**Who and why**
- Student teams in a robot contest need a wheeled robot with a six-axis manipulator arm. It collects foam cubes and sets them into a tilted exchange box.
- A match is won by carrying two cubes a trip.
- The driver sees the field only through the robot's cameras.

**Volume and cost**
- Two robots a year, each fitted to one team's strategy.
- Parts and materials under €8,000 per robot.
- The maker is a university workshop with machining, sheet work, printing, moulding and composites. Job shops nearby cast, forge, cut, bend, hob and coat.

**Job**
- Cubes: 200 mm, 0.7 kg. Two are held at once.
- The arm takes cubes from the floor with their centre up to 300 mm ahead of the bumper. It sets one down 400 mm ahead at 400 mm height, at any angle.
- The second cube is taken 250 mm ahead, at 310 to 350 mm height, while the arm keeps the first.
- The driver sees both grips and the floor ahead.

**Driving**
- Any direction without turning first, at 2 m/s² with the arm folded.
- Hard floor with joints up to 5 mm.
- Wall bumps at 1 m/s. The armour panels must not touch first.
- No tipping in any arm position with both cubes.

**Limits**
- Starts inside a 600 x 600 mm box.
- 35 kg at most.
- 10 minutes on one battery.
- Within 5 s of the stop button all drives are dead, the arm is at rest and no cube has dropped.

**Must accept the contest's units**
- Four armour panels, 135 x 130 x 16 mm, one a side, leaning back 15°, on four M4 threads.
- Light bar, 300 mm long, at the rear.
- Floor tag reader, 100 x 98 x 12 mm, facing down.
- Battery, 22.8 V, 5.7 Ah, 56 x 150 x 58 mm.
- Video transmitter, power unit, control unit and radio receiver.

## Design

**What the cubes and the box ask for**

A cube weighs only 7 N, but its centre lies 100 mm beyond whatever holds it. The arm needs about 680 mm from shoulder to grip, so the cube hangs 780 mm out. I size the drives for that pose and the chassis for 33 kg with cubes, cables and ballast. The 600 mm box limits the wheelbase, so tipping governs as much as strength.

Fingers would need to open past 200 mm, and the exchange box may leave no room beside the cube. A suction cup needs one face. The arm's 84 mm cup seals on about 70 mm: at 60 kPa below the air outside that is 0.06 x 3,850 mm² = 230 N. Each cup has its own pump, valve, filter and sensor, so one leak can't lose both cubes.

**Moving sideways on four wheels**

Steered wheels need four more drives, and mecanum wheels need skewed roller pins. Omni wheels on the diagonals have straight pins, which flat laser-cut plates clamp against a printed core. That suits the cost aim. The price is a narrower stance: the inner roller rows touch the floor 159 mm from the middle lines.

Each bought gearmotor gives 3 N m on a 76.5 mm wheel radius, or 39 N. Along a diagonal only two wheels push: 78 N / 33 kg = 2.4 m/s². Every wheel hangs on a milled swing arm with a bought 9 N/mm shock, because a rigid frame would lift a wheel at a floor joint.

**Frame and bumper**

An octagon of 20 x 25 x 1.5 mm aluminium tube surrounds a grid of the same tube on a 3 mm deck. Sleeves carry the bolts' force across the hollow tubes. Six acetal rollers and two front pads reach 298 mm from the middle, 4 mm before the armour, so the armour never meets a wall first. A 4 mm upper deck stands on the four suspension towers and two posts.

Carbon laminate would be lighter. However, towers and shoulder cheeks take M4 threads in their edges, which laminate holds badly, and it costs more. The plates are therefore 6061 aluminium, laser cut and anodised. Most covers and small brackets are sintered in PA12, since two robots a year can't pay for a mould.

**The arm, joint by joint**

With estimated link masses, the shoulder holds 1.2 kg at 0.13 m, 2.2 kg at 0.33 m, 1.0 kg at 0.55 m and the cube at 0.78 m: 19 N m.

- **J1, base:** a 20 N m actuator turns the turret. A crossed roller ring takes the tilting moment off the actuator.
- **J2, shoulder:** the same actuator directly on the axis would have no margin. A 15:30 chain gives 38 N m rated and 76 peak, and lets the motor sit low. The peak pulls 76 / 0.0456 = 1.67 kN. A 15 mm toothed belt of 3 mm pitch may work at 0.3 kN, an 06B chain at 1.9.
- **J3, elbow:** about 8 N m is needed. A third actuator of the same type gives 20.
- **J4, forearm roll:** with the wrist bent square the cube hangs 165 mm off the axis, 1.1 N m. A 3 N m actuator turns a shaft in two ball bearings.
- **J5 and J6, wrist:** a motor on each axis would put one beyond the wrist and leave pitch only 1.5 N m for a need of 1.2. Instead two small gearmotors in the fork drive three mitre gears as a differential through 16:24 belts. Together they give 2.8 N m in pitch.

The upper arm is two 4 mm plates 76 mm apart, so the forearm's elbow end turns between them. Rubber sleeves carry the folded arm, and two rubber buffers end J2's forward travel.

**A place for the second cube**

A second cup on the arm would add 5 N m at the shoulder and more tipping. I put it on a side beam that slides 250 mm forward and lifts 60 mm. Both motions use profile rails and a module 1 rack and pinion: 3 N m / 12 mm = 250 N, against some 32 N of lifted weight. Run out with a cube, the beam twists its two lift carriages with about 9 N m. Each long carriage bears 36.

The second cup lies 176 mm from the middle, so its cube passes the folded wrist.

**Eyes, power and stop**

One camera stands on a mast that ends 975 mm above the floor, and looks down at both cups. The contest's transmitter rides on a pan and tilt head over the elbow.

Pumps and battery sit at the rear as counterweight, with a 2.9 kg steel block under the lower deck. The controllers hold the drives under 25 A in total. After a stop the wheels brake, the lift runs down onto its stop and the arm folds onto its rests. Timers then cut the chassis after 2 s and the arm after 4 s, whatever the controllers do. The air circuit and the video transmitter stay on. The two camera servos draw on the arm's supply, so the timers cut them too.

**Cables that must move**

Leads and hose cross J1 in a free loop over 390 mm long, of which J1 takes 340 at the end of its travel. Drag chains serve the lift and slide. J4 and J5 have hanging loops. The suction hose ends in a rotary union, so the cup can turn.

**Building and servicing it**

1. Bolt tubes, sleeves, lower deck and towers; hang the steel block under the deck, then add pumps and drivers. The pumps' screws go in through the block's bores.
2. Fit swing arms, shocks and wheels, then the bumper.
3. Fit the upper deck with the arm base, lift and light bar already on it.
4. Stack the boards under the slotted cover.
5. Add shoulder, upper arm and forearm with wrist, then slide and mast.
6. Lay the cables, moving each joint before tying.

The chain case's lid slides back for oiling. The cover lifts off the wired boards. The battery latches in from the side.

**Check against the brief**

- **Two cubes of 0.7 kg:** to be tested. The pull is ample if the cups seal on foam: 230 N at the arm's cup and, by area, some 140 N at the 66 mm second cup, against 7 N. Held from the side, a cube tilts its cup with 0.7 N m; the smaller cup resists 140 N x 27 mm = 3.8 N m.
- **Floor cubes 300 mm ahead:** met; the wrist is then 500 mm from the shoulder, of 615 available.
- **400 mm ahead at 400 mm height, any angle:** partly missed. The cube gets there with the cup pointing ahead, tilted up to about 80° down or turned up to about 70° aside. Held from straight above it doesn't: the wrist would have to stand 618 mm from the shoulder, of 615 available. Does the exchange box ever ask for more than these angles? If so, the upper arm must grow, by a length to be worked out with the wrist's travel.
- **Second cube:** met; 315 mm ahead, cup centre at 302 to 362 mm.
- **Driver's view:** to be tested.
- **2 m/s² in any direction:** met by the motors, with 2.4 in the weakest direction, and the tipping limit allows an estimated 2.7. The two pushing wheels carry about half the weight, so they must grip with 2 / (0.5 x 9.81) = 0.41. That isn't shown yet; if they slip, the rollers need softer rubber.
- **5 mm joints:** to be tested. One raised wheel shifts each spring corner by about 1.3 mm, and droop is 3.2. Crossed sideways, though, a 5 mm step meets the 16 mm rollers only 3 mm below their axes. From standstill a wheel then needs a push of 7.4 / 3 = 2.5 times its load, some 200 N, where two wheels give 78. Are the joints steps or mere gaps? Steps must be taken at a run, which is to be tried, or the wheels need thicker rollers.
- **Wall bumps:** met for the armour, which never touches first. At the front, though, the parked cups would stand 31 and 43 mm past the pads. In all driving without cubes the controllers therefore hold the second cup upright, and the forearm raised some 20° with its cup level, which then reaches about 283 mm. Strength at 1 m/s is to be tested, also with cubes, which then meet the wall first.
- **No tipping:** to be tested, and the weakest point. With arm and slide out ahead only about 9 N m of righting moment would remain without ballast, and the controllers would have to hold the wheels to 0.45 m/s² and 0.15 m/s. That is the price of the omni layout, and too little. The steel block, 180 mm behind the middle, adds 2.86 x 9.81 x (0.18 + 0.159) = 9.5 N m, at the cost of mass. With some 18 N m the controllers hold the wheels to 1.2 m/s² and 0.28 m/s. Brakes on the arm or a longer arm would take part of that back, and the counterweight must then be worked out anew.
- **600 mm box:** met at 596 mm by the rigid parts, but only with the wrist turned fully up, the second cup upright and the motors holding the forearm a little off its rests. Down on them, the arm's cup would reach about 305 mm ahead of the middle. With the wrist up, the cup's hose leaves it forwards and may bow out past 300 mm, which is to be tested. As the model parks them, the cups reach 329 and 341 mm ahead of the middle.
- **35 kg:** to be weighed. My first estimate was 25 kg; a sum over the pieces gives nearer 31 with the steel block, which leaves 4 for brakes and any further ballast. Even at 35 kg with both cubes the wheels give 78 / 36.4 = 2.1 m/s² at rated torque, and the motors peak at half as much again.
- **10 minutes:** met; 5.7 Ah at 30 A lasts 11 minutes, if the brakes' current comes out of the drives' 25 A.
- **Stop within 5 s:** partly missed. The timers cut wheels, lift, slide, arm and camera servos by 4 s. On the transmitter's supply the servos would stay powered. The lift would sink if it were cut while raised, so it runs down onto its stop first; at 200 mm/s its 60 mm take 0.3 s. Folding in time is to be tested. The pumps run on to hold the cubes, which is to be tried while the arm folds. Does the buyer count pumps as drives? If so, they need a timer too, and their check valves alone must keep the vacuum. No joint has a holding brake: once cut, the wrist and the second cup may sink. If the battery is pulled, the raised lift may sink and the arm sinks too, slowed only by its motors. J2 to J4, the lift, both wrist motors and the second cup need brakes that close without current, yet softly enough not to tip the robot.
- **Contest units:** met; each armour panel leans back 15° on four M4 screws, the light bar stands at the rear, the tag reader faces down under the lower deck, the battery has its rack, and the other four are screwed to their seats.
- **€8,000:** not costed. Flat laser-cut plates, printed covers, one actuator type for three joints and bought drives serve it.

**To do next**

The model that follows has neither brakes nor a longer arm yet; all four points hold up its release.

1. Get the buyer's answer on the angles, the floor joints and the pumps.
2. Choose the brakes.
3. Fit the counterweight to the brakes and the arm's length, then try both cubes right out.
4. Weigh and cost the result.

design.py (build123d, millimetres) builds the pieces and their assembly, and ends with product, the parts list, where each made piece names the folder of its shop programs. Its other words: bodies: what moves as one, the first standing still; joins: how the copies of a body hold; joints: a tree, each at 0 in the pose drawn; stops: copies that meet at the end of a range; loops: pins that close a linkage; couples: gears, screws, belts and cables; rolls: how it runs on the floor; springs: their two ends; cables: drawn only; order: each copy with the way it comes from, and how far; show: about six seconds of the product at work; along: threaded on before the wire is fixed; slings: cloth or cord fast to two bodies; yearly: how many are made in a year; spec: the ratings, loads, sizes and flows of such a product; drives: what moves each axis; tools: tool points with their payload. Part 1 of 6:

FILE: design.py
"""Contest engineer robot: omni chassis, six-axis suction arm, lifting side slide with a second cup, two cameras."""
import math
from collections import defaultdict

from build123d import *


# ---------------------------------------------------------------- screws
# Every screw that goes into a thread of metal and has no lock nut takes medium threadlocker.
PITCH = {3: 0.5, 4: 0.7, 5: 0.8, 6: 1, 8: 1, 10: 1}  # M8 and M10 are fine
CLEAR = {3: 3.4, 4: 4.5, 5: 5.5, 6: 6.6}
COUNTERBORE = {3: 6.5, 4: 8, 5: 9.5}
TAPPING_D, TAPPING_PILOT = 2.9, 2.3
EDGE = 0.4  # lead-in on turned pieces

# ---------------------------------------------------------------- bought drives
BIG = dict(d=98, length=60, ring=88, screw=4, flange=44, proud=2, bolts=32, pilot=18, deep=7, spigot=54, throat=48)  # J1 to J3
SMALL = dict(d=56, length=45, ring=50, screw=3, flange=30, proud=1, bolts=19, pilot=10, deep=6, spigot=38, throat=31.5)  # J4 and holder
SPIGOT_H, PILOT_PLAY = 2.5, 0.02  # each drive is centred by the spigot or boss round its output, which is so much under its bore
M3508 = dict(d=42, gearbox=24, length=72, shaft=10, out=23, boss=18, ring=35, screw=4, holes=4, deep=7, end=(5, 10))  # end: the thread in the shaft
M2006 = dict(d=24.4, gearbox=20, length=48, shaft=6, out=17, boss=9, ring=18, screw=3, holes=3, deep=6)
SHAFT_FLAT, FLAT_FROM = 0.5, 5
SERVO_L, SERVO_W, SERVO_AXIS, SERVO_DOWN, SERVO_UP = 40, 20, 10, 27, 10
SERVO_EAR, SERVO_HORN_TOP, SERVO_HORN_D, SERVO_HORN_BOLTS = 2.5, 16, 19, 14
SERVO_HOLES = [(x, y) for x in (-34.5, 14.5) for y in (-5, 5)]
RAIL_W, RAIL_H, RAIL_PITCH, RAIL_SEAT = 12, 8, 25, 3.5  # MGN12 profile rail
CARRIAGE_W, CARRIAGE_TOP, CARRIAGE_THREAD = 27, 13, 3.5
MGN12C = dict(length=35, block=22, holes=[(x, y) for x in (-7.5, 7.5) for y in (-10, 10)])
MGN12H = dict(length=45.4, block=32.4, holes=[(x, y) for x in (-10, 10) for y in (-10, 10)])  # the long carriage bears 36 N m
ROLLER_CHAIN = dict(pitch=9.525, roller=6.35, inside=5.72, link=8.53, outside=10.73, pin=(3.28, 13.5), plate=8.26)  # ISO 606 06B-1: breaks at 8.9 kN, may work at 1.9
GT3 = dict(pitch=3, width=15, back=0.8, land=0.38, tooth=[(0.35, 1.14), (0.65, 0.94), (0.88, 0.55), (1.1, 0)], rim=1.2)  # 3MGT belt: may work at 300 N
BEARINGS = {"6802": (15, 24, 5), "6801": (12, 21, 5), "688": (8, 16, 5), "625": (5, 16, 5), "6806": (30, 42, 7), "6000": (10, 26, 8), "F6800": (10, 19, 5)}
BEARING_FLANGE, SEAT_GRIP, SEAT_PLAY = 1, 0.01, 0.01  # housings are bored so much under the ring, or over one that floats (H7)
MODULE_HOLES = (-15, 15)  # two M3 holes under each boxed unit
SPACER, WASHERS, LARGE_WASHERS = (5.3, 10, 10), {4: (4.3, 9, 0.8), 5: (5.3, 10, 1), 6: (6.4, 12, 1.6)}, {4: (4.3, 12, 1), 5: (5.3, 15, 1)}  # bore, outside, length
SHORT_SPACER = (*SPACER[:2], 5)
P_CLIP = dict(d=15, width=12, band=1.4, hole=5.3, reach=15.5, end=21.5, screw=5, top=3)
SMALL_CLIP = dict(d=5, width=8, band=1.2, hole=3.4, reach=9, end=13, screw=3, top=2.6)
TIE_W, TIE_T = 4, 1

# ---------------------------------------------------------------- frame
LOWER_Z, LOWER_T = 77, 3
TUBE_W, TUBE_H, TUBE_WALL = 20, 25, 1.5
TUBE_Z = LOWER_Z + LOWER_T
TUBE_TOP = TUBE_Z + TUBE_H
CRUSH_SLEEVE = dict(outer=[(8, TUBE_H - TUBE_WALL)], inner=[(CLEAR[4], TUBE_H - TUBE_WALL)])  # carries each bolt's force across a tube
GRID = 60  # frame tubes from the middle
RING, RING_CORNER = 252, 127  # bumper octagon, along the tubes' middles
BAR_R, BAR_HALF = (RING + RING_CORNER) / math.sqrt(2), (RING - RING_CORNER) / math.sqrt(2)
MITRE = 22.5
SIDE_BOLTS, BAR_BOLT, ARMOUR_BOLT, GRID_BOLTS = (88, 112), 70, 30, (30, 95)
GUSSET_T = 3
GUIDE_AT, GUIDE_D, GUIDE_H, PAD_END = (120, 282), 32, 9.7, 40  # the front pads run out on the bar, so far from its middle
PAD_NOSE = GUIDE_AT[1] + GUIDE_D / 2  # pads and rollers stand 4 mm before the armour, and meet a wall first
UPPER_Z, UPPER_T = 176, 4
DECK_TOP = UPPER_Z + UPPER_T
DECK_POST_D, DECK_POST_L, POST_THREAD = 12, UPPER_Z - TUBE_TOP - GUSSET_T, 11
ARMOUR_W, ARMOUR_H, ARMOUR_T, ARMOUR_LEAN = 135, 130, 16, 15
ARMOUR_HOLES = [(x, y) for x in (-45, 45) for y in (-8, 46)]  # from the middle of the module's back
ARMOUR_LIGHT = (8, 58)
ARMOUR_SEAM, ARMOUR_POCKET, ARMOUR_POCKETS = (11, 0.8), (16, 7, 8), (-30, 0, 30)  # the seam's height and width; three pockets in the top edge
BRACKET_T, BRACKET_W, BRACKET_FOOT, BRACKET_RISE, BRACKET_R = 3, 108, 20, 81, 3
ARMOUR_BELOW = 22.5  # the module's middle lies this far up the bracket's straight

# ---------------------------------------------------------------- wheels and suspension
WHEEL_D, WHEEL_R = 153, 234  # the second is the wheel's middle plane, from the robot's middle
AXLE_Z = WHEEL_D / 2
ROLLERS, ROLLER_D, ROLLER_L, ROLLER_PIN = 14, 16, 22, (3, 28)
PIN_CIRCLE = AXLE_Z - ROLLER_D / 2
WHEEL_CORE, WHEEL_PLATE_T = 21, 2
ROW = (WHEEL_CORE - ROLLER_PIN[0]) / 2  # the pins lie flush with the core, and the plates clamp them
STAR_R, SPOKE_W, SPOKE_IN, SPOKE_OUT, FINGER_SCREW_R = 73, 4, 23, 55, 65
HUB_BOLTS, HUB_SPIGOT = 32, 20
TOWER_R, TOWER_T, TOWER_TOP_SCREW = 185, 8, 60  # suspension towers
TOWER_MID = TOWER_R + TOWER_T / 2
TOWER_FOOT = TOWER_MID - GRID * math.sqrt(2)
GRID_TOWER_BOLT = (TOWER_MID + TOWER_FOOT) / math.sqrt(2)
SWING_R, SWING_T, SWING_LUG_T, SWING_SEAT = TOWER_R + TOWER_T + 1, 14, 8, 6
SWING_PIVOT, SWING_BOSS, SWING_TRAVEL = (74, -26), 11, (-6, 2.5)  # low, so that little of the wheel's torque reaches the spring; degrees of bump and droop
SWING_BUSH = dict(bore=12, d=14, length=7, flange=20)  # PTFE-lined, ISO 3547
SWING_HOLE, SWING_HOLE_D, SWING_RELIEF = (42, -15), 16, (21, 1)
# An M6 bolt draws the pivot sleeve onto the tower's face with 9 kN: the joint would open at 16 N m, and a front wheel brings 6. The arm has 0.1 of end play under the head
PIVOT_BOLT = 6.2
PIVOT_SLEEVE = dict(outer=[(SWING_BUSH["bore"] - 0.03, SWING_T + 2.1), (SWING_BUSH["flange"], 2)], inner=[(PIVOT_BOLT, SWING_T + 4.1)], edge=0.3)
SHOCK_LOW, SHOCK_HIGH = (-36, 29), (-46, 91)  # eyes, from the axle: along the wheel, and up
SHOCK_L = math.dist(SHOCK_LOW, SHOCK_HIGH)
# The 9 N/mm spring works on 100 mm, the wheel on 74. Standing, it is 5 mm under its free length, at the rear 6 with the ballast. Arm and slide out with both cubes add 4.8 mm
# at the front, and the motor's 3 N m rated or 4.5 peak add 2.2 or 3.3 mm either way: 8.1 of the 10.5 mm before the bump rubber.
SHOCK_R, SHOCK_BUMP, SHOCK_DROOP, SHOCK_RUBBER = TOWER_R + TOWER_T + SPACER[2] + 3, 10.5, 4.5, 3.5
SHOCK_SEATS, SHOCK_COIL, SHOCK_WIRE, SHOCK_TURNS = (11, 50), 14.5, 2, 6
HUB_R = SWING_R + SWING_T - BEARINGS["6802"][2]
HUB_WEB = (SWING_R + M3508["out"] - HUB_R, 4)  # the motor's shaft ends on this web, and a screw draws the two together
WHEEL_HUB = dict(outer=[(15.01, 5), (17.5, 1), (22, 6.5), (44, 8), (HUB_SPIGOT - 0.1, 4)], inner=[(10.02, HUB_WEB[0]), (CLEAR[5], HUB_WEB[1]), (10, 6.5)])
HUB_SET_Z, HUB_SET_ANGLES = 9.25, (45, 135)
HUB_SEAT = (BEARINGS["6802"][1] + SEAT_PLAY, BEARINGS["6802"][2] + 0.5)  # the bearing is pressed onto the hub, and floats in this seat of the swing arm

# ---------------------------------------------------------------- units on the decks
TAG_READER, TAG_HOLES = (100, 98, 12), [(x, y) for x in (-40, 40) for y in (-42, 42)]
PUMPS, VALVES = [(188, -24), (188, 24)], [(112, -24), (112, 24)]  # at the rear, where they balance the arm
BALLAST_X, BALLAST_W, BALLAST_T = (118, 242), 100, 30  # 2.9 kg under the lower deck: with arm and slide right out it doubles the righting moment
BALLAST_HOLES, BALLAST_ACCESS = [(x, y) for x in (130, 226) for y in (-30, 30)], 8
POWER_UNIT_AT, LOW_FILTER_AT, HOLDER_SENSOR_AT = (0, 150), (100, -112), (0, -212)
WHEEL_DRIVERS, LIFT_DRIVER_AT = [(25, 22), (-25, 22), (-25, -22), (25, -22)], (-30, -120)
BRAKE_AT, BRAKE, BRAKE_FOOT, BRAKE_TAG, BRAKE_HOLES = (152, -64), (49, 15, 15), (28, 2.5), 11, [(-20, 10.7), (20, -10.7)]  # under the upper deck, which takes its heat
DRIVER, CONVERTER = (48, 24, 11), (46, 30, 10)
CONTROLLER, REFEREE_UNIT, POWER_UNIT, RECEIVER = (60, 41, 16), (72, 44, 18), (90, 60, 26), (50, 30, 14)
BATTERY_AT, BATTERY, RACK_WALL = (134, 152), (56, 150, 58), 3
LATCH_Y, LATCH_Z, LATCH_BARB = (56, 62), (30, 42), 1.6
STOP_AT, DECK_CLIP_AT = (10, 190), (-85, 125)
CABLE_WINDOWS = {"Wide edge guard": ((28, 10), (56, 120, 12)), "Narrow edge guard": ((74, 132), (30, 40, 8))}  # middle; sizes and radius
BAY_X, BAY_L, BAY_W, BAY_TOP, BAY_WALL = 135, 130, 120, 335, 2
BAY_FEET, BAY_FOOT_H, BAY_NOTCH = [(-10, -67), (50, -67), (31, 67)], 20, (-46, 24)
BOARD, BOARD_HOLES = (116, 104, 1.6), [(x, y) for x in (-52, 52) for y in (-46, 46)]
BOARD_WINDOW = ((35, -16), (10, 36, 4))  # the thin leads drop through it; middle, sizes and radius
OUTLETS = {name: (28 * column - 49, 17 * row - 34) for column, names in enumerate((("holder", "slide", "lift", "J1", "J2"), ("front left", "rear left", "front right", "rear right", "arm")))
           for row, name in enumerate(names)}  # all sockets face up and pull straight off, with 12 mm between the rows for a finger
SOCKETS = {**OUTLETS, **{name: (53, 12 * k - 35) for k, name in enumerate(("holder sensor", "valve 1", "pump 1", "pump 2", "valve 2"))},
           "supply": (34, 44), "stop": (12, 47), "arm signals": (-9, 47), "camera": (-25, 47), "arm sensor": (-39, 47),
           "chassis controller": (-34, -47), "arm controller": (-12, -47), "controller signals": (22, -47), "brake": (24, -38)}
BOARD_POSTS, SHELF_T, SHELF_UNITS = (8, 50, 40), 2, [(-24, 0), (24, 0)]

# ---------------------------------------------------------------- fittings that show
FILTER_AT, FILTER_D, FILTER_H = (236, 132), 66, 56
LIGHT_END, LIGHT_END_Y = (7, 66, 5), 105
LIGHT_AT, LIGHT_BAR, LIGHT_TILT, LIGHT_POST_Y, LIGHT_POST_FEET = (222, 272), (44, 300, 24), 45, 84, (196, 210)
MAST_AT, MAST_D, MAST_WALL, MAST_FOOT, MAST_TOP = (-131, 200), 20, 1.5, 6, 975
MAST_PINS, MAST_FOOT_H, MAST_FOOT_BOLTS, MAST_HEAD_TILT = (46, 14), 70, 36, 8
MAST_TIES = {"Upper mast tie": (810, 12), "Lower mast tie": (616, 23)}  # height, and the cable's distance
CAMERA, CAMERA_AT, CAMERA_DOWN, CAMERA_ASIDE = (44, 40, 34), (80, -12, 22), 40, 30  # it stands beside the head's arm, and looks down past it at both cups and the front bumper
CAMERA_SEAT_T, MAST_ARM_T, MAST_ARM = 4, 7, [(-6, 0, 15), (66, 14, 9)]
NET_X, NET_H, NET_T, NET_CELL, NET_CORD = (74, 128), 118, 2, (16, 22), 2.2
FLAT_TIES = {"Mast head tie": (23.6, 10.1), "Light post tie": (30, 5), "Deck tie": (8, 8.1)}  # each holds a lead to a plate; the sizes inside it
MAST_HEAD_TIE_AT, LIGHT_POST_TIE, DECK_TIE_X, DECK_TIE_HOLE = 0.58, (213.9, 225, 11), 150, 6.6  # the share of the head's arm; x, z and lean
FRONT_NET_X, FRONT_NET_H, FRONT_NET_Y, FRONT_NET_SCREWS = (-170, -62), 66, -198, (-150, -115)

# ---------------------------------------------------------------- lift and side slide
LIFT_X, LIFT_Y, LIFT_Z, LIFT_TRAVEL = (-62, 40), -160, 232, 60  # posts, rail seat, carriages
POST_W, POST_T, POST_TOP, POST_SCREW = 20, 15, 345, 5
LIFT_RAIL_L = MGN12H["length"] + LIFT_TRAVEL
LIFT_RAIL_Z = LIFT_Z + LIFT_TRAVEL / 2
STOP_BLOCK, STOP_SCREW = (10, 20, 11), 4.5
GEAR_MODULE, PINION_TEETH, PINION_FACE, PINION_HUB, GEAR_BACKLASH = 1, 24, 10, 10, 0.1
PINION_R = GEAR_MODULE * PINION_TEETH / 2
PINION = dict(outer=[(20, PINION_HUB), (2 * PINION_R + 2 * GEAR_MODULE, PINION_FACE)], inner=[(10.02, PINION_HUB + PINION_FACE)])
PINION_OUT, MESH_SLOT = 6, 2  # from the motor's face to the pinion's hub; how far each motor shifts to set the mesh
PINION_RECESS = (22, 3)
RACK_H, RACK_FACE = 11, 8
RACK_PITCH_H = RACK_H - GEAR_MODULE
LIFT_MOTOR_AT, LIFT_MOUNT_T, LIFT_MOUNT_SCREW = (-11, -148, 150), 8, 20
LIFT_RACK, LIFT_RACK_SCREWS = (-68, 100), (72, 82, 92)  # from the pinion
BACK_ROLLER_X = PINION_R + RACK_PITCH_H + BEARINGS["625"][1] / 2  # a ball bearing behind the rack takes the 136 N that part the teeth
CARRIER_T, CARRIER_R, CARRIER_X, CARRIER_LOW, LEDGE_Y = 3, 3, (-190, 205), 214, -218
WEB_Y = LIFT_Y - CARRIAGE_TOP
BEAM_Y, BEAM_Z, BEAM_X, BEAM_WALL = -195, 272, (-218, 232), 3
LEDGE_Z = BEAM_Z - CARRIAGE_TOP
SLIDE_RAIL_X, SLIDE_TRAVEL, SLIDE_BACK = (-190, 200), 250, 2
SLIDE_CARRIAGES = (-160, SLIDE_RAIL_X[1] - SLIDE_TRAVEL - MGN12C["length"] / 2)
SLIDE_RAIL_SCREWS = (0, 2, 6, 8, 10, 12, 15)
SLIDE_MOTOR_X, SLIDE_MOTOR_Y = -122, BEAM_Y - TUBE_W / 2 - RACK_PITCH_H - PINION_R
SLIDE_RACK, SLIDE_RACK_SCREWS, SLIDE_RACK_Z = (-14, 264), (2, 78, 168, 250), BEAM_Z + 6.5  # from the pinion
GUIDE_X, GUIDE_TOP, GUIDE_SCREWS = (156, 200), 293, (166, 187)
HONEY_X, HONEY_LOW, HONEY_T = (152, 210), 232, 2
CHAIN_POST_X, CHAIN_POST_SCREWS = (57, 87), [(66, 232), (79, 244)]
GUARD_X, GUARD_Z, GUARD_SCREWS = (-176, -104), (222, 306), [(-169, 232), (-111, 232)]
LEVEL_CHAIN = dict(width=25, height=15, radius=24, pitch=20, bar=11, first=150, second=424)
LEVEL_CHAIN_AT = (232, 337)
LIFT_CHAIN = dict(width=32, height=16, radius=45, pitch=24, bar=19, first=44, second=226)
LIFT_CHAIN_AT = (73, -121, 409)
CHAIN_SCREWS = (6, 15)
HOLDER_AT, HOLDER_ANGLE, HOLDER_NECK, HOLDER_ASIDE = (-251, 292), 50, 68, 10
HOLDER_CUP_Y = -176  # a 200 mm cube on this cup passes the folded wrist by 14 mm
CHAIN_TIES = {"Blue chain tie": (98, -1), "White chain tie": (-178, 1)}  # place, and lower or upper run
BOX_X, BOX_Y, BOX_Z, BOX_WALL = (-283, -192), (-236, -181), (261, 338), 3
BOX_SCREWS = [(x, BEAM_Z + TUBE_H / 2 + z) for x in (-212, -201) for z in (-5.5, 5.5)]
BOX_FAR_WALL, BOX_BOSS, BOX_BOSS_GROOVE = 4, (40, 7), (27, 0.8)
ANCHOR_X, ANCHOR_SCREWS = (-213, -196), [(-203, 306), (-203, 316)]

# ---------------------------------------------------------------- arm base and shoulder
YAW_X = -100
YAW_RING = dict(bore=55, od=120, width=15, inner=65, outer=105, rollers=85)  # crossed roller ring
YAW_BASE = dict(outer=[(146, 5), (128, 7)], inner=[(BIG["spigot"], 9), (92, 1), (120.02, 2)])
YAW_BASE_BOLTS, YAW_BASE_SEAT, YAW_HUB_SINK, YAW_RING_Z = 137, 4.5, 5.5, DECK_TOP + 10
YAW_SHIM = 0.5  # picked to the gap that is measured under the hub when it sits on the ring
YAW_HUB = dict(outer=[(17.98, 2 + YAW_SHIM), (47, 9 - YAW_SHIM), (54.98, 14), (76, 1), (146, 8), (48, 3)], inner=[(10, 8), (41, 29)])
YAW_TOP = YAW_RING_Z + YAW_RING["width"] + 9
TURRET_D, TURRET_T, TURRET_SCREWS = 146, 5, [(x, y) for x in (-64, 64) for y in (-16, 16)]
CHEEK_Y, CHEEK_T, CHEEK_SCREWS = 29, 8, (-38, 0, 38)
SHOULDER = (-110, 375)
SHOULDER_TEETH, SHOULDER_LINKS, SHOULDER_CHAIN_Y, SHOULDER_LEAN = (15, 30), 44, -16, 6  # 2:1; J2's 38 and 76 N m pull 830 and 1670 N
SMALL_SPROCKET = dict(tips=49.7, tooth=5.3, bore=15, hub=34, length=25, screw=5)
LARGE_SPROCKET = dict(tips=95, tooth=5, bore=33.1, bolts=46, holes=(62, 12))  # holes: circle and size
CHAIN_GUARD = dict(radii=(53.5, 32, 17), wall=2, width=25, ear=7, play=1)  # radii: round the large sprocket, the small one and the idler; play: round what turns in it
SPROCKET_SEAT = CHEEK_Y + 1 + SHOULDER_CHAIN_Y + LARGE_SPROCKET["tooth"] / 2
SHOULDER_SHAFT = dict(outer=[(30.01, 8), (33, SPROCKET_SEAT), (56, 8), (33, 52 - SPROCKET_SEAT), (30.01, 8)], inner=[(10, 76)])
SHOULDER_BOLTS, PULLEY_KEY, PULLEY_KEY_Z = 21, (5, 5, 20), 31
SHOULDER_DOWEL, DOWEL_TRAVEL = (4, 12), 1  # two dowels clock the far plate, one in a hole and one in a slot; the near plate is clamped where the elbow sets it
FLOATING = 0.5  # the small bearing's end play in its seat
PULLEY_SEAT = CHEEK_Y + CHEEK_T + SHOULDER_CHAIN_Y - SMALL_SPROCKET["tooth"] / 2
PULLEY_SHAFT = dict(outer=[(17.98, 2), (44, 5), (22, PULLEY_SEAT - 7), (14.98, 69 - PULLEY_SEAT), (11.99, 4.9)], inner=[])  # the small bearing slides on (g6), and the end screw clamps it
# The idler's travel takes up 6.7 mm of chain, 1.6%. At its end the peak torque puts 1.4 kN on the two bearings: 1 kN on the jack screw, 0.4 on the far clamp screw
IDLER_BORE, IDLER_D, IDLER_W = BEARINGS["6000"]
IDLER_ALONG, IDLER_TRAVEL, IDLER_SPIGOT, IDLER_COLLAR = 48, 17, (8, 7.5), (13, 2.5)
IDLER_SEAT = CHEEK_Y + SHOULDER_CHAIN_Y + IDLER_W
IDLER_POST = dict(outer=[IDLER_SPIGOT, (IDLER_BORE + 0.005, IDLER_SEAT), IDLER_COLLAR, (IDLER_BORE, 2 * CHEEK_Y - IDLER_SEAT - IDLER_COLLAR[1])], inner=[])
JACK_SEAT, JACK_L = 21, 40  # from the slack idler to the jack screw's nut; the screw's length
CHEEK_CLIP_SCREW = (-19, 17)
REST_AT, REST_D, REST_L, REST_PLATE_T = (62, -48), 16, 14, 3  # along and across the upper arm
J2_RANGE, J3_RANGE = (0, 150), (-5, 155)
# At the far end of J2 a bar between the arm plates lands flat on two buffers, which bear 620 N steadily and give 260 N/mm. The arm with its cube rests
# on them with 245 N; arriving at 80 degrees a second it presses them 3.8 mm, with 1 MPa
STRIKE_R, STRIKE_ANGLE, STOP_BAR, STOP_BAR_SCREW = 75, 25, (25, 8), 7
BUFFER, BUFFER_Y = dict(d=25, height=20, plate=2, screw=6, deep=6, bush=9.4), 14.5

# ---------------------------------------------------------------- upper arm, forearm, wrist
UPPER_L, UPPER_ANGLE, UPPER_Y, UPPER_PLATE_T = 250, 35, 38, 4
UPPER_POSTS, POST_D = [(124, 30), (150, 15), (137, -14), (192, -34)], 10
UPPER_ROOT, UPPER_NECK = (-6, -6, 36), (66, 22, 22)
NEAR_ARM_CLIP, FAR_ARM_CLIP = ((178, -8), -120), ((25, 17), -90)  # each clip's screw, and the way from there to its ring
COVER_H, COVER_WALL, COVER_SCREWS = 16, 2, [(68, 35), (104, 35), (104, -33)]
LABEL, LABEL_AT, LABEL_TURN = (78, 44, 0.5), (64, -1), -6
SENSOR, SENSOR_AT, SENSOR_TAILS = (48, 30, 30), (161, -78), [(18, -7), (18, 7)]
ELBOW_HUB = dict(outer=[(17.98, 2), (44, 6), (17.9, 3)], inner=[(10, 11)])
ELBOW_PIN = dict(outer=[(11.9, 2.5), (32, 3.5), (12.5, 0.5), (10.005, 4.9)], inner=[(4, 11.4)])
ELBOW_PIN_BOLTS = 23
FORE_ANGLE, FORE_Y, FORE_PLATE_T = 11, BIG["length"] / 2, 3
ROLL_S, ROLL_L, ROLL_H, ROLL_LIP, ROLL_ANGLE = 128, 40, 64, 3, -5
ROLL_SCREWS = [(s, h) for s in (136, 160) for h in (-13, 13)]
ROLL_SPACER = dict(outer=[(41.9, 23)], inner=[(38.4, 23)])
ROLL_SHAFT = dict(outer=[(9.98, 1.5), (29.99, 39.3), (33, 4.7), (56, 5), (31.9, 2)], inner=[(5, 6.5), (25.5, 46)])  # it slides into its bearings (g6), and seats on the actuator's flange alone
FOREARM_FOOT_R, FOREARM_CLIP = 8, ((110, 21), -125)
SPLITTER, SPLITTER_S, SPLITTER_HOLES = (72, 58, 1.6), 122, [(x, y) for x in (-30, 30) for y in (-25, 25)]  # on the forearm's far side
SPLITTER_OUTLETS = {"J3": (-9, -9), "J4": (-9, 9), "near wrist": (17, -9), "far wrist": (17, 9)}
SPLITTER_SOCKETS = {**SPLITTER_OUTLETS, "trunk": (-28, -8), "signals": (-28, 11), "converter": (-13, -23), "video": (-18, 24), "pan": (-4, 24), "tilt": (12, 24)}
SPLITTER_BOX = dict(x=(-44, 44), y=(-33, 43), height=54, rim=6, wall=2, corner=4, grip=0.4)  # round the board; the lid's rim squeezes each lead by grip
SPLITTER_GRIPS = {**{name: (d, (x, SPLITTER_BOX["y"][1]), (0, 1)) for name, d, x in (("signals", 3.5, -18), ("trunk", 8, -9), ("J4", 5, 1), ("pan", 4, 9), ("tilt", 4, 17), ("far wrist", 5, 25))},
                  **{name: (d, (SPLITTER_BOX["x"][0], y), (-1, 0)) for name, d, y in (("converter", 4, -21), ("near wrist", 5, -13), ("J3", 5, -3), ("video", 6, 28))}}  # size, place and way out
FORK_S, FORK_BASE_T, FORK_Y, FORK_T, FORK_BOLTS = 178, 12, 28, 3, 45
FORK_BASE_SCREWS, FORK_POSTS = (-18, 18), [(232, 0), (318, -16)]
WRIST_S, WRIST_DROP = 365, 11
J5_RANGE = (WRIST_DROP - 90, WRIST_DROP + 90)
WRIST_TEETH, WRIST_BELTS, WRIST_PULLEY_Y = (16, 24), (64, 84), 35.5  # the wrist's 5 N m pull each belt with 220 N
MOTOR_PLATE_T, MOTOR_PLATE_R, MOTOR_PLATE_SCREWS, BELT_SLOT = 2, 14, (-19, 21), (-1, 3)  # each motor shifts on a plate whose screws lie clear of pulley and belt
FORK_CLIP, FORK_SMALL_CLIP = ((248, -1), -90), ((241, 9), 90)
# Hose and near wrist lead hang in a loop of 250 mm between the clips on forearm and fork; half a turn of J4 either way takes 220
J4_LOOP = [(-16, -44, 541), (-39, -51, 532), (-53, -50, 516), (-60, -34, 496), (-70, -8, 485), (-86, 3, 489), (-102, 0, 501), (-116, -36, 525), (-126, -42, 533)]
J4_LOOP_TURNS = 5  # from this point on, the loop turns with the fork
HARNESS_TIES = {"Harness tie": 11.6, "Blue harness tie": 11.8, "Elbow tie": 14.2}  # the bundle that each holds
LOOP_TIES = {1: "Harness tie", 2: "Harness tie", 3: "Harness tie", 7: "Blue harness tie"}  # at points of the loop
ARM_TIES = {"Blue harness tie": ((18, -51, 457), (1, 0, -0.1)), "Elbow tie": ((126, -21, 466), (0.8, 0.25, 0.5))}  # place and way, on the upper arm
D_FLAT = 4.1  # gears and pulleys have D-bores, and sit on flats so far from the axis
WING_REACH, WING_TIP, WRIST_STOP = 29, 6, (26, 10, 20)  # the cross's wings meet a post at both ends of J5: its place behind the axis, diameter and length
BEVEL_TEETH, BEVEL_FACE, BEVEL_BACK, BEVEL_SET, BEVEL_BORE = 36, 6, 26, 23, 10  # mitre gears, module 1
CROSS_HALF, CROSS_BACK, CROSS_BORE, CROSS_PIN, CROSS_PIN_FROM = 12.5, 15, 9, (5, 30), 6
WRIST_SLEEVE = dict(outer=[(9.98, 13.4), (12.5, 1), (10.005, 5.5), (9.98, 22.4)], inner=[(5.03, 24), (4.8, 18.3)])  # the step keeps the pin in
CUP_SPINDLE = dict(outer=[(7.99, 27.6), (9.98, 13.5), (16, 10)], inner=[(5, 6.5), (4.2, 1.6), (3.5, 33.1), (7, 1.7), (8, 7.05), (12, 1.15)])  # it slides into its bearings (g6), and the union keeps it there
SPINDLE_PROUD, CUP_STEM, CUP_SEAL = 0.1, 7.5, (8, 1.5)  # the union seals on the spindle's end; the O-ring is squeezed 23%
CUP_D, HOLDER_CUP_D = 84, 66
HOOD_S, HOOD_Y, HOOD_H, HOOD_WALL, HOOD_CORNER, HOOD_SCREWS = (280, 319), 58, (19, 48), 2, 5, [(287, 24), (312, 24)]
WRIST_DRIVER = (22, 46, 7)
SADDLE_SCREWS = (-20, 20)
PAN_S, PAN_H, TILT_H, TILT_Y, PAN_FOOT, TRAY_WALL, TRAY_TAIL = 45, 64, 113, 46, 6, 5, 80
PAN_BASE_SCREWS = [(61, 22), (74, 22)]
TRUNK_RING = (68, 21.5, 55)  # on the camera base; trunk and hose snap into it
VIDEO, VIDEO_AT, VIDEO_SCREWS = (80, 50, 32), (-4, -3, 12.5), (-25, 25)


# ================================================================ modelling helpers
X, Y, Z = Vector(1, 0, 0), Vector(0, 1, 0), Vector(0, 0, 1)
ON = (Align.CENTER, Align.CENTER, Align.MIN)
CUT = Mode.SUBTRACT


def aim(at, way, x=None):
    """A place whose z points along way."""
    return Location(Plane(at, x_dir=x, z_dir=way))


def upright(y):
    """For a plate drawn in x and z, which lies between y and y less its thickness."""
    return aim((0, y, 0), -Y, X)


def polar(r, angle, centre=(0, 0)):
    return centre[0] + r * math.cos(math.radians(angle)), centre[1] + r * math.sin(math.radians(angle))


def circle_of(d, count, start=0, centre=(0, 0)):
    return [polar(d / 2, start + 360 * k / count, centre) for k in range(count)]


def turned(point, angle, centre=(0, 0)):
    return polar(math.hypot(*point), angle + math.degrees(math.atan2(point[1], point[0])), centre)


def quarters(points):
    return [turned(p, 90 * k) for k in range(4) for p in points]


def shifted(points, by):
    return [(x + by[0], y + by[1]) for x, y in points]


def block(xs, ys, zs, mode=Mode.ADD):
    with Locations((sum(xs) / 2, sum(ys) / 2, sum(zs) / 2)):
        Box(abs(xs[1] - xs[0]), abs(ys[1] - ys[0]), abs(zs[1] - zs[0]), mode=mode)


def rods(starts, way, d, length, mode=Mode.ADD):
    with Locations(*[aim(p, way) for p in starts]):
        Cylinder(d / 2, length, align=ON, mode=mode)


def bores(starts, way, d, depth):
    rods(starts, way, d, depth, CUT)


def tapped(starts, way, d, depth):
    """Blind threads, with the core drilled three pitches deeper."""
    bores(starts, way, d, depth)
    bores(starts, way, d - PITCH[d], depth + 3 * PITCH[d])


def countersunk(starts, way, d, depth):
    bores(starts, way, CLEAR[d], depth)
    with Locations(*[aim(p, way) for p in starts]):
        Cone(1.12 * d, CLEAR[d] / 2, 1.12 * d - CLEAR[d] / 2, align=ON, mode=CUT)


def at_z(points, z):
    return [(x, y, z) for x, y in points]


def at_y(points, y):
    return [(x, y, z) for x, z in points]


def holes(points, d):
    """Round holes in the open sketch."""
    with Locations(*points):
        Circle(d / 2, mode=CUT)


def slots(points, d, travel, angle=0):
    """Slots in the open sketch, in which a screw shifts by travel."""
    with Locations(*points):
        SlotOverall(d + travel, d, rotation=angle, mode=CUT)


def outline(corners, radius):
    """A face through corners, each rounded by radius, or by its own third number."""
    with BuildSketch() as face:
        Polygon(*[c[:2] for c in corners], align=None)
        for c in corners:
            if r := c[2] if len(c) > 2 else radius:
                fillet(face.vertices().sort_by_distance((*c[:2], 0))[0], r)
    found = face.sketch.face()
    return found if found.normal_at().Z > 0 else -found


def wrapped(circles):
    """The face inside a band laid anticlockwise round circles (x, y, r); a negative r is a hollow corner."""
    pairs = list(zip(circles, circles[1:] + circles[:1]))
    normals = [math.degrees(math.atan2(b[1] - a[1], b[0] - a[0]) - math.acos((a[2] - b[2]) / math.dist(a[:2], b[:2]))) for a, b in pairs]
    with BuildSketch() as face:
        with BuildLine():
            for (a, b), into, out in zip(pairs, normals, normals[1:] + normals[:1]):
                sweep = (out - into) % 360 if b[2] > 0 else -((into - out) % 360)
                Line(polar(a[2], into, a), polar(b[2], into, b))
                ThreePointArc(*[polar(b[2], into + sweep * f, b) for f in (0, 0.5, 1)])
        make_face()
    return face.sketch


def stepped(steps, edge, side):
    """(radius, z) along a row of (diameter, length), with a lead-in on each outer corner; side is 1 outside, -1 in a bore."""
    points, z = [], 0
    for k, (d, length) in enumerate(steps):
        before, after = [steps[j][0] if 0 <= j < len(steps) else d - 9 * side for j in (k - 1, k + 1)]
        lead = [edge * (side * (d - other) >= 2 and length >= 1.5) for other in (before, after)]
        points += [(d / 2 - side * edge, z), (d / 2, z + edge)] if lead[0] else [(d / 2, z)]
        z += length
        points += [(d / 2, z - edge), (d / 2 - side * edge, z)] if lead[1] else [(d / 2, z)]
    return points


def length_of(shape):
    return sum(length for _, length in shape["outer"])


def lathe_section(shape):
    edge = shape.get("edge", EDGE)
    inside = stepped(shape["inner"], edge, -1) if shape["inner"] else [(0, 0), (0, length_of(shape))]
    return section(stepped(shape["outer"], edge, 1) + inside[::-1])


def section(points):
    """A face in the XZ plane, to be revolved about z."""
    with BuildSketch(Plane.XZ) as face:
        Polygon(*points, align=None)
    return face.sketch


def hexagon(across_flats, z):
    with BuildSketch(Plane.XY.offset(z)) as face:
        RegularPolygon(across_flats / 2, 6, major_radius=False)
    return face.sketch


def keyway(key, d, z):
    """An end-milled keyway along z on the +x side of a shaft."""
    with BuildSketch(Plane.YZ.offset(d / 2 - key_depth(key))) as face:
        with Locations((0, z)):
            SlotOverall(key[2], key[0], rotation=90)
    return face.sketch


def seat_of(bearing):
    """Diameter and depth of a bearing's seat."""
    return BEARINGS[bearing][1] - SEAT_GRIP, BEARINGS[bearing][2]


def key_depth(key):
    return 0.6 * key[1]  # DIN 6885


def pitch_radius(band, teeth):
    """A chain's links are chords of the pitch circle; a belt lies along it."""
    return band["pitch"] / 2 / (math.sin(math.pi / teeth) if "roller" in band else math.pi / teeth)


def band_layout(band, wheels, count):
    """For a belt or chain of count pitches: the centre distance, the lean of its runs in degrees, and a run's length in pitches."""
    r1, r2 = [pitch_radius(band, n) for n in wheels]
    centres = count * band["pitch"] / 3
    for _ in range(30):
        lean = math.degrees(math.asin((r1 - r2) / centres))
        run = (count - wheels[0] * (0.5 + lean / 180) - wheels[1] * (0.5 - lean / 180)) / 2
        centres = run * band["pitch"] / math.cos(math.radians(lean))
    return centres, lean, run


def band_spot(band, wheels, count, s, h=0):
    """The point s pitches clockwise along the band and h outside its pitch line. The first wheel is at the origin, the second along x."""
    (r1, r2), (centres, lean, run) = [pitch_radius(band, n) + h for n in wheels], band_layout(band, wheels, count)
    s, wrap = s % count, wheels[1] * (0.5 - lean / 180)
    if s < run:
        return polar(s * band["pitch"], -lean, polar(r1, 90 - lean))
    if s < run + wrap:
        return polar(r2, 90 - lean - (s - run) * 360 / wheels[1], (centres, 0))
    if s < 2 * run + wrap:
        return polar((s - run - wrap) * band["pitch"], 180 + lean, polar(r2, lean - 90, (centres, 0)))
    return polar(r1, lean - 90 - (s - 2 * run - wrap) * 360 / wheels[0])


def band_phase(band, wheels, count, turn):
    """With a groove of the second wheel at the angle turn: where the band's first tooth or roller lies, and the angle of a groove of the first wheel."""
    _, lean, run = band_layout(band, wheels, count)
    start = (run + (90 - lean - turn) * wheels[1] / 360) % 1
    return start, 90 - lean - start * 360 / wheels[0]


def edge_point(a, b, along, off):
    """A point off the straight that leads from circle a to circle b of a wrapped outline, so far along from b."""
    normal = math.degrees(math.atan2(b[1] - a[1], b[0] - a[0]) - math.acos((a[2] - b[2]) / math.dist(a[:2], b[:2])))
    return turned((b[2] + off, -along), normal, b[:2])


# ---------------------------------------------------------------- places worked out from the sizes
SHOULDER_DRIVE = (ROLLER_CHAIN, SHOULDER_TEETH, SHOULDER_LINKS)
SHOULDER_CENTRES, SHOULDER_RUN_LEAN, _ = band_layout(*SHOULDER_DRIVE)
SHOULDER_TURN = 90 + SHOULDER_LEAN - UPPER_ANGLE  # of the upper arm, from the line of centres
SHOULDER_MOTOR = polar(SHOULDER_CENTRES, SHOULDER_LEAN - 90, SHOULDER)
REST = turned(REST_AT, UPPER_ANGLE, SHOULDER)
ELBOW = polar(UPPER_L, UPPER_ANGLE, SHOULDER)
REACH_ANGLE = UPPER_ANGLE + STRIKE_ANGLE + J2_RANGE[1]
STRIKE_BAR_AT, BUFFER_BAR_AT = (STRIKE_R, -STOP_BAR[1] / 2), (STRIKE_R, BUFFER["height"] + STOP_BAR[1] / 2)  # along the radius on which they meet, and across it
STOP_BAR_HOLES = [(-STOP_BAR_SCREW, 0), (STOP_BAR_SCREW, 0)]
STRIKE_SCREWS = [turned(p, STRIKE_ANGLE) for p in shifted(STOP_BAR_HOLES, STRIKE_BAR_AT)]
BUFFER_BAR_SCREWS = [turned(p, REACH_ANGLE, SHOULDER) for p in shifted(STOP_BAR_HOLES, BUFFER_BAR_AT)]
FOREARM_REST = turned((UPPER_L - UPPER_POSTS[0][0], UPPER_POSTS[0][1]), -UPPER_ANGLE - FORE_ANGLE - J3_RANGE[0])  # the first arm post, seen from the folded forearm
WRIST_MOTOR_S = [WRIST_S - band_layout(GT3, WRIST_TEETH, n)[0] for n in WRIST_BELTS]
SHOULDER_HOLES = circle_of(SHOULDER_BOLTS, 6)
SHOULDER_DOWELS = SHOULDER_HOLES[::3]
SHOULDER_SCREWS = [p for p in SHOULDER_HOLES if p not in SHOULDER_DOWELS]
IDLER_ANGLE = SHOULDER_LEAN + SHOULDER_RUN_LEAN  # square to the chain's rear run
IDLER_AT = turned((pitch_radius(ROLLER_CHAIN, SHOULDER_TEETH[1]) + (ROLLER_CHAIN["plate"] + IDLER_D) / 2, -IDLER_ALONG), IDLER_ANGLE, SHOULDER)
TURRET_TOP = YAW_TOP + TURRET_T
TOWER_TOP_HOLES = [turned((TOWER_MID, t), 45 + 90 * k) for k in range(4) for t in (-TOWER_TOP_SCREW, TOWER_TOP_SCREW)]
TOWER_FOOT_HOLES = quarters([(GRID_TOWER_BOLT, -GRID), (GRID_TOWER_BOLT, GRID)])
GRID_HOLES = [(sx * x, sy * y) for x, y in ((GRID_BOLTS[0], GRID), (GRID, GRID_BOLTS[1])) for sx in (-1, 1) for sy in (-1, 1)]
DECK_POSTS = [turned(GUIDE_AT[::-1], a) for a in (0, 90)]  # over two guide rollers
BAR_HOLE = turned((BAR_R, BAR_BOLT), 45)
POST_HOLES = [(x + dx, LIFT_Y + POST_T / 2) for x in LIFT_X for dx in (-POST_SCREW, POST_SCREW)]
LIFT_MOUNT_HOLES = [(LIFT_MOTOR_AT[0] + dx, LIFT_MOTOR_AT[1] - LIFT_MOUNT_T / 2) for dx in (-LIFT_MOUNT_SCREW, LIFT_MOUNT_SCREW)]
LIFT_RACK_X = LIFT_MOTOR_AT[0] + PINION_R + RACK_PITCH_H  # its back
LIFT_RACK_HOLE = 3.8
LIGHT_POST_HOLES = [(x, y) for x in LIGHT_POST_FEET for y in (-LIGHT_POST_Y, LIGHT_POST_Y)]
RACK_HOLES = [(x, y) for x in (-18, 18) for y in (-55, 55)]
CHAIN_FOOT_HOLES = [(LIFT_CHAIN_AT[0] + LIFT_CHAIN["width"] / 2 + s, LIFT_CHAIN_AT[1] + LIFT_CHAIN["radius"]) for s in CHAIN_SCREWS]
BRACKET_TURN = 90 + ARMOUR_LEAN


def module_holes(at, turn=0):
    return [turned((s, 0), turn, at) for s in MODULE_HOLES]


def rail_holes(length):
    count = int((length - 10) // RAIL_PITCH) + 1
    return [(k - (count - 1) / 2) * RAIL_PITCH for k in range(count)]


def motor_holes(motor, centre=(0, 0)):
    return circle_of(motor["ring"], motor["holes"], 180 / motor["holes"], centre)


LOW_UNIT_HOLES = [h for p in (*VALVES, POWER_UNIT_AT) for h in module_holes(p, 90)] + [h for p in (*PUMPS, HOLDER_SENSOR_AT) for h in module_holes(p)]
HIGH_UNIT_HOLES = module_holes(FILTER_AT, 90) + module_holes(LOW_FILTER_AT) + module_holes(STOP_AT) + shifted(RACK_HOLES, BATTERY_AT)


# ================================================================ standard parts
def screw_shank(d, length, top=0):
    return [(0, -length), (0.38 * d, -length), (d / 2, 0.12 * d - length), (d / 2, top)]


def make_cap_screw(d, length):
    head, key = {3: (5.5, 2.5), 4: (7, 3), 5: (8.5, 4)}[d]
    with BuildPart() as screw:
        revolve(section(screw_shank(d, length) + [(head / 2, 0), (head / 2, 0.9 * d), (head / 2 - 0.1 * d, d), (0, d)]), Axis.Z)
        extrude(hexagon(key, d), -0.55 * d, mode=CUT)
    return screw.part


def make_button_screw(d, length):
    head, key = {3: (5.7, 2), 4: (7.6, 2.5), 5: (9.5, 3), 6: (10.5, 4)}[d]
    with BuildPart() as screw:
        revolve(section(screw_shank(d, length) + [(head / 2, 0), (head / 2, 0.08 * d), (0.4 * head, 0.33 * d), (0.24 * head, 0.55 * d), (0, 0.55 * d)]), Axis.Z)
        extrude(hexagon(key, 0.55 * d), -0.35 * d, mode=CUT)
    return screw.part


def make_countersunk_screw(d, length):
    with BuildPart() as screw:
        revolve(section(screw_shank(d, length, -0.62 * d) + [(1.12 * d, 0), (0, 0)]), Axis.Z)
        extrude(hexagon({3: 2, 4: 2.5}[d], 0), -0.44 * d, mode=CUT)
    return screw.part


def make_tapping_screw(length):
    r = TAPPING_D / 2
    with BuildPart() as screw:
        revolve(section([(0, -length), (0.3, -length), (r, 2.3 - length), (r, 0), (2.75, 0), (2.75, 1.4), (1.8, 2.4), (0, 2.4)]), Axis.Z)
        block((-1.4, 1.4), (-0.35, 0.35), (1.2, 2.4), CUT)
        block((-0.35, 0.35), (-1.4, 1.4), (1.2, 2.4), CUT)
    return screw.part


def make_set_screw(d, length):
    with BuildPart() as screw:
        revolve(section(screw_shank(d, length) + [(0, 0)]), Axis.Z)
        extrude(hexagon(d / 2, 0), -0.5 * d, mode=CUT)
    return screw.part


def make_lock_nut(d):
    flats, body, height = {3: (5.5, 2.4, 4), 4: (7, 3.2, 5), 5: (8, 4.7, 6.2), 6: (10, 5.2, 7)}[d]
    with BuildPart() as nut:
        extrude(hexagon(flats, 0), body)
        Cylinder(0.47 * flats, height, align=ON)
        Hole(d / 2)
    return nut.part


def make_nut(d, flats, height):
    with BuildPart() as nut:
        extrude(hexagon(flats, 0), height)
        Hole(d / 2)
    return nut.part


def make_ring(bore, d, length):
    """Washers, shims and plain spacers."""
    with BuildPart() as ring:
        Cylinder(d / 2, length, align=ON)
        Hole(bore / 2)
    return ring.part


def shoulder_sizes(d):
    return {5: (4, 8, 9, 4)}[d]  # thread, its length, head, its height

def make_shoulder_screw(d, length):
    thread, run, head, high = shoulder_sizes(d)
    r, length = d / 2 - 0.015, length + 0.2
    with BuildPart() as screw:  # the shoulder seats on z = 0
        revolve(section(screw_shank(thread, run) + [(r, 0), (r, length), (head / 2, length), (head / 2, length + high - 0.4), (head / 2 - 0.4, length + high), (0, length + high)]), Axis.Z)
        extrude(hexagon(d / 2, length + high), -0.6 * high, mode=CUT)
    return screw.part


def make_dowel(d, length):
    with BuildPart() as pin:
        Cylinder(d / 2, length, align=ON)
        chamfer(pin.edges().filter_by(GeomType.CIRCLE), 0.1 * d)
    return pin.part


def make_key(key):
    with BuildPart() as part:
        with BuildSketch():
            SlotOverall(key[2], key[0])
        extrude(amount=key[1])
    return part.part


def make_flanged_bush():
    bore, r, flange, low = SWING_BUSH["bore"] / 2 + 0.01, SWING_BUSH["d"] / 2 + 0.02, SWING_BUSH["flange"] / 2, 1 - SWING_BUSH["length"]
    with BuildPart() as bush:
        revolve(section([(bore, 0.5), (bore + 0.5, 1), (flange, 1), (flange, 0), (r, 0), (r, low + 0.6), (r - 0.2, low), (bore, low)]), Axis.Z)
    return bush.part


def make_buffer_plate():
    with BuildPart() as plate:  # with its tapped bush
        Cylinder(BUFFER["d"] / 2 - 0.3, BUFFER["plate"], align=ON)
        Cylinder(BUFFER["bush"] / 2, BUFFER["deep"] + 1, align=ON)
        bores([(0, 0, 0)], Z, BUFFER["screw"], BUFFER["deep"])
    return plate.part


def make_buffer_rubber():
    with BuildPart() as rubber:
        rods([(0, 0, BUFFER["plate"])], Z, BUFFER["d"], BUFFER["height"] - 2 * BUFFER["plate"])
        for z, way in ((0, Z), (BUFFER["height"], -Z)):
            bores([(0, 0, z)], way, BUFFER["bush"], BUFFER["deep"] + 1)
    return rubber.part


def make_o_ring(bore, cord):
    with BuildPart() as ring:
        Torus((bore + cord) / 2, cord / 2)
    return ring.part


def make_p_clip(size):
    t, end = size["band"], size["end"]
    r, bend = (size["d"] + t) / 2, 1 + t / 2
    axis, leg = r + t / 2, size["top"] - t / 2
    fall = math.degrees(math.asin((axis - leg - bend) / (r + bend)))
    heel = polar(r + bend, fall)[0]
    with BuildPart() as clip:  # the cables run along y
        with BuildLine(Plane.XZ) as path:
            Line((end, t / 2), (0, t / 2))
            CenterArc((0, axis), r, -90, -270 - fall)
            CenterArc((heel, leg + bend), bend, 180 - fall, 90 + fall)
            Line((heel, leg), (end, leg))
        with BuildSketch(Plane((end, 0, t / 2), x_dir=Y, z_dir=-X)):
            Rectangle(size["width"], t)
        sweep(path=path.line)
        bores([(size["reach"], 0, 0)], Z, size["hole"], size["top"])
        fillet(clip.edges().filter_by(Axis.Z).group_by(Axis.X)[-1], 0.4 * size["width"])
    return clip.part


def make_edge_guard(length, width, radius):
    with BuildPart() as guard:  # a rubber channel round a window of the upper deck
        with BuildSketch(Plane.XY.offset(-1), Plane.XY.offset(UPPER_T)):
            RectangleRounded(length + 6, width + 6, radius + 3)
        extrude(amount=1)
        with BuildSketch():
            RectangleRounded(length, width, radius)
        extrude(amount=UPPER_T)
        with BuildSketch(Plane.XY.offset(-1)):
            RectangleRounded(length - 3, width - 3, radius - 1.5)
        extrude(amount=UPPER_T + 2, mode=CUT)
    return guard.part


def make_standoff(length):
    with BuildPart() as post:
        extrude(hexagon(5.5, 0), length)
        rods([(0, 0, 0)], -Z, 3, 6)
        bores([(0, 0, length)], -Z, 3, 6.5)
    return post.part


def make_bearing_inner(name):
    bore, d, width = BEARINGS[name]
    with BuildPart() as ring:
        Cylinder(bore / 2 + 0.16 * (d - bore), width, align=ON)
        Hole(bore / 2)
        chamfer(ring.edges().filter_by(GeomType.CIRCLE).sort_by(SortBy.RADIUS)[:2], 0.3)
    return ring.part


def make_bearing_outer(name):
    bore, d, width = BEARINGS[name]
    inside, land = bore / 2 + 0.16 * (d - bore) + 0.05, d / 2 - 0.15 * (d - bore)
    flange = [(d / 2, BEARING_FLANGE), (d / 2 + 1, BEARING_FLANGE), (d / 2 + 1, 0)] if name[0] == "F" else [(d / 2, 0.3), (d / 2 - 0.3, 0)]
    with BuildPart() as ring:  # with its shields
        revolve(section([(land, 0), (land, 0.3), (inside, 0.3), (inside, width - 0.3), (land, width - 0.3), (land, width), (d / 2 - 0.3, width), (d / 2, width - 0.3), *flange]), Axis.Z)
    return ring.part


def make_yaw_ring_outer():
    p, b = YAW_RING["rollers"] / 2, YAW_RING["width"]
    with BuildPart() as ring:
        revolve(section([(p + 0.25, 0), (YAW_RING["od"] / 2, 0), (YAW_RING["od"] / 2, b), (p + 0.25, b), (p + 0.25, b / 2 + 4.2), (p + 4.45, b / 2), (p + 0.25, b / 2 - 4.2)]), Axis.Z)
        with Locations(*at_z(circle_of(YAW_RING["outer"], 8, 22.5), b)):
            CounterBoreHole(CLEAR[5] / 2, COUNTERBORE[5] / 2, 5.4)
    return ring.part


def make_yaw_ring_inner():
    p, b = YAW_RING["rollers"] / 2, YAW_RING["width"]
    with BuildPart() as ring:  # the row of crossed rollers is the ridge
        revolve(section([(YAW_RING["bore"] / 2, 0), (p - 0.25, 0), (p - 0.25, b / 2 - 4.2), (p, b / 2 - 4.2), (p + 4.2, b / 2), (p, b / 2 + 4.2), (p - 0.25, b / 2 + 4.2), (p - 0.25, b), (YAW_RING["bore"] / 2, b)]), Axis.Z)
        bores(at_z(circle_of(YAW_RING["inner"], 8), 0), Z, 5, b)
    return ring.part


def rail_section(play):
    w, n = RAIL_W / 2 + play, RAIL_W / 2 - 1 + play
    half = [(w, -play), (w, 3.6), (n, 4.6), (n, 5.4), (w, 6.4), (w, RAIL_H + play)]
    with BuildSketch(Plane.YZ) as face:
        Polygon(*half, *[(-y, z) for y, z in half[::-1]], align=None)
    return face.sketch


def make_rail(length):
    with BuildPart() as rail:
        extrude(rail_section(0), length / 2, both=True)
        with Locations(*[(x, 0, RAIL_H) for x in rail_holes(length)]):
            CounterBoreHole(1.75, 3, RAIL_H - RAIL_SEAT)
    return rail.part


def make_carriage(size):
    with BuildPart() as carriage:
        block((-size["block"] / 2, size["block"] / 2), (-CARRIAGE_W / 2, CARRIAGE_W / 2), (3, CARRIAGE_TOP))
        block((-size["length"] / 2, size["length"] / 2), (-13, 13), (3, CARRIAGE_TOP - 0.5))  # end caps
        extrude(rail_section(0.05), size["length"], both=True, mode=CUT)
        bores(at_z(size["holes"], CARRIAGE_TOP), -Z, 3, CARRIAGE_THREAD)
    return carriage.part


def make_belt(belt, pulleys, teeth, turn):
    """The first pulley turns about z at the origin, the second lies along x with a groove at the angle turn."""
    (r1, r2), centres = [pitch_radius(belt, n) for n in pulleys], band_layout(belt, pulleys, teeth)[0]
    start = band_phase(belt, pulleys, teeth, turn)[0]
    tooth = [(way * u / belt["pitch"], -belt["land"] - depth) for way in (-1, 1) for u, depth in belt["tooth"][::way]]
    with BuildPart() as loop:
        with BuildSketch():
            add(wrapped([(0, 0, r1 + belt["back"]), (centres, 0, r2 + belt["back"])]))
            Polygon(*[band_spot(belt, pulleys, teeth, start + k + u, h) for k in range(teeth) for u, h in tooth][::-1], align=None, mode=CUT)
        extrude(amount=belt["width"] / 2, both=True)
    return loop.part


def make_roller_chain(chain, sprockets, count, turn):
    start = band_phase(chain, sprockets, count, turn)[0]
    pins = [Vector(band_spot(chain, sprockets, count, start + k)) for k in range(count)]
    links = [Location((p + q) / 2, math.degrees(math.atan2(q.Y - p.Y, q.X - p.X))) for p, q in zip(pins, pins[1:] + pins[:1])]
    with BuildPart() as loop:
        for first, inner, outer in ((0, chain["inside"], chain["link"]), (1, chain["link"], chain["outside"])):
            with BuildSketch(Plane.XY.offset(inner / 2), Plane.XY.offset(-outer / 2)):
                with Locations(*links[first::2]):
                    SlotCenterToCenter(chain["pitch"], chain["plate"] - 0.2 * first)
            extrude(amount=(outer - inner) / 2)
        with Locations(*pins):
            Cylinder(chain["roller"] / 2, chain["inside"])
            Cylinder(chain["pin"][0] / 2, chain["pin"][1])
    return loop.part


def sprocket_gaps(chain, teeth, tips):
    """The ISO 606 tooth gaps; one lies along x."""
    r, seat, flank, half = pitch_radius(chain, teeth), 0.505 * chain["roller"] + 0.05, 0.12 * chain["roller"] * (teeth + 2), 60 - 45 / teeth
    end, centre = polar(seat, 180 - half, (r, 0)), polar(seat + flank, 180 - half, (r, 0))
    rising = [polar(flank, -half + math.degrees(s / flank), centre) for s in (0, tips / 2 - end[0] - 1, 1.2 * (tips / 2 - end[0]))]
    falling = [(x, -y) for x, y in rising]
    with BuildSketch() as gap:
        with BuildLine():
            ThreePointArc(falling[0], (r - seat, 0), rising[0])
            for side in (rising, falling):
                ThreePointArc(*side)
            Polyline(rising[2], (tips / 2 + 2, 0), falling[2])
        make_face()
    with BuildSketch() as gaps:
        with PolarLocations(0, teeth):
            add(gap.sketch)
    return gaps.sketch


SPROCKET_SET_Z = SMALL_SPROCKET["length"] / 2


def make_small_sprocket():
    tips, t, bore, hub = SMALL_SPROCKET["tips"] / 2, SMALL_SPROCKET["tooth"] / 2, SMALL_SPROCKET["bore"] / 2, SMALL_SPROCKET["hub"] / 2
    back = SMALL_SPROCKET["length"] - t
    with BuildPart() as sprocket:  # the teeth lie about z = 0; a gap, the keyway and a set screw point along x
        revolve(section([(bore, -t), (tips - 4.5, -t), (tips, 1.2 - t), (tips, t - 1.2), (tips - 4.5, t), (hub, t), (hub, back), (bore, back)]), Axis.Z)
        extrude(sprocket_gaps(ROLLER_CHAIN, SHOULDER_TEETH[0], 2 * tips), t, both=True, mode=CUT)
        block((0, bore + PULLEY_KEY[1] - key_depth(PULLEY_KEY) + 0.3), (-PULLEY_KEY[0] / 2, PULLEY_KEY[0] / 2), (-t, back), CUT)
        bores([(0, 0, SPROCKET_SET_Z)], X, SMALL_SPROCKET["screw"], hub)
    return sprocket.part


def pulley_half(belt):
    return belt["width"] / 2 + 1 + belt["rim"]


def pulley_root(belt, teeth):
    return pitch_radius(belt, teeth) - belt["land"] - belt["tooth"][0][1] - 0.12


def d_bore(d, flat, zs):
    """A bore along z whose flat faces x."""
    with BuildSketch(Plane.XY.offset(zs[0])) as face:
        Circle(d / 2)
        with Locations((flat + PILOT_PLAY + d / 2, 0)):
            Rectangle(d, d, mode=CUT)
    extrude(face.sketch, zs[1] - zs[0], mode=CUT)


def make_pulley(belt, teeth, bore, flat):
    """Flanged and without a hub; the belt's middle is z = 0. A groove, the bore's flat and the set screw point along x."""
    r, face, half = pitch_radius(belt, teeth) - belt["land"] - 0.02, belt["width"] / 2 + 1, pulley_half(belt)
    groove = [(r - depth - 0.1 * bool(depth), way * (u + 0.15)) for way in (-1, 1) for u, depth in belt["tooth"][::way]]
    groove = [polar(x, math.degrees(y / r)) if x == r else (x, y) for x, y in groove]
    with BuildPart() as pulley:
        with BuildSketch():
            Polygon(*[turned(p, 360 * k / teeth) for k in range(teeth) for p in groove], align=None)
        extrude(amount=face, both=True)
        rods([(0, 0, face), (0, 0, -half)], Z, 2 * r + 4.5, belt["rim"])
        d_bore(bore, flat, (-half, half))
        bores([(0, 0, 0)], X, 3, r + 1)
    return pulley.part


def make_mitre_gear():
    """Module 1; the apex is the origin, the hub lies up z, a tooth, the bore's flat and the set screw point along x."""
    r, s = BEVEL_TEETH / 2, math.sqrt(0.5)
    small = 1 - BEVEL_FACE * s / r
    flank = [(-1.7, 1.1), (-1.25, 1.08), (0, 0.7), (1, 0.3)]  # height over the pitch cone, half the tooth's thickness
    heel = [Vector(r + h * s, way * t, r - h * s) for way in (-1, 1) for h, t in flank[::-way]]
    root = (r - 1.3 * s, r + 1.3 * s)
    with BuildPart() as gear:
        tooth = loft([Face(Wire.make_polygon([p * f for p in heel])) for f in (small + 0.005, 0.995)], ruled=True, mode=Mode.PRIVATE)
        revolve(section([(0, 15.5), (root[0] * small - 1, 15.5), (root[0] * small, root[1] * small), root, (r - 2.2, r + 2.2), (9, r + 2.2), (9, BEVEL_BACK), (0, BEVEL_BACK)]), Axis.Z)
        with PolarLocations(0, BEVEL_TEETH):
            add(tooth)
        d_bore(BEVEL_BORE, D_FLAT, (0, BEVEL_BACK))
        bores([(0, 0, BEVEL_SET)], X, 3, 10)
    return gear.part
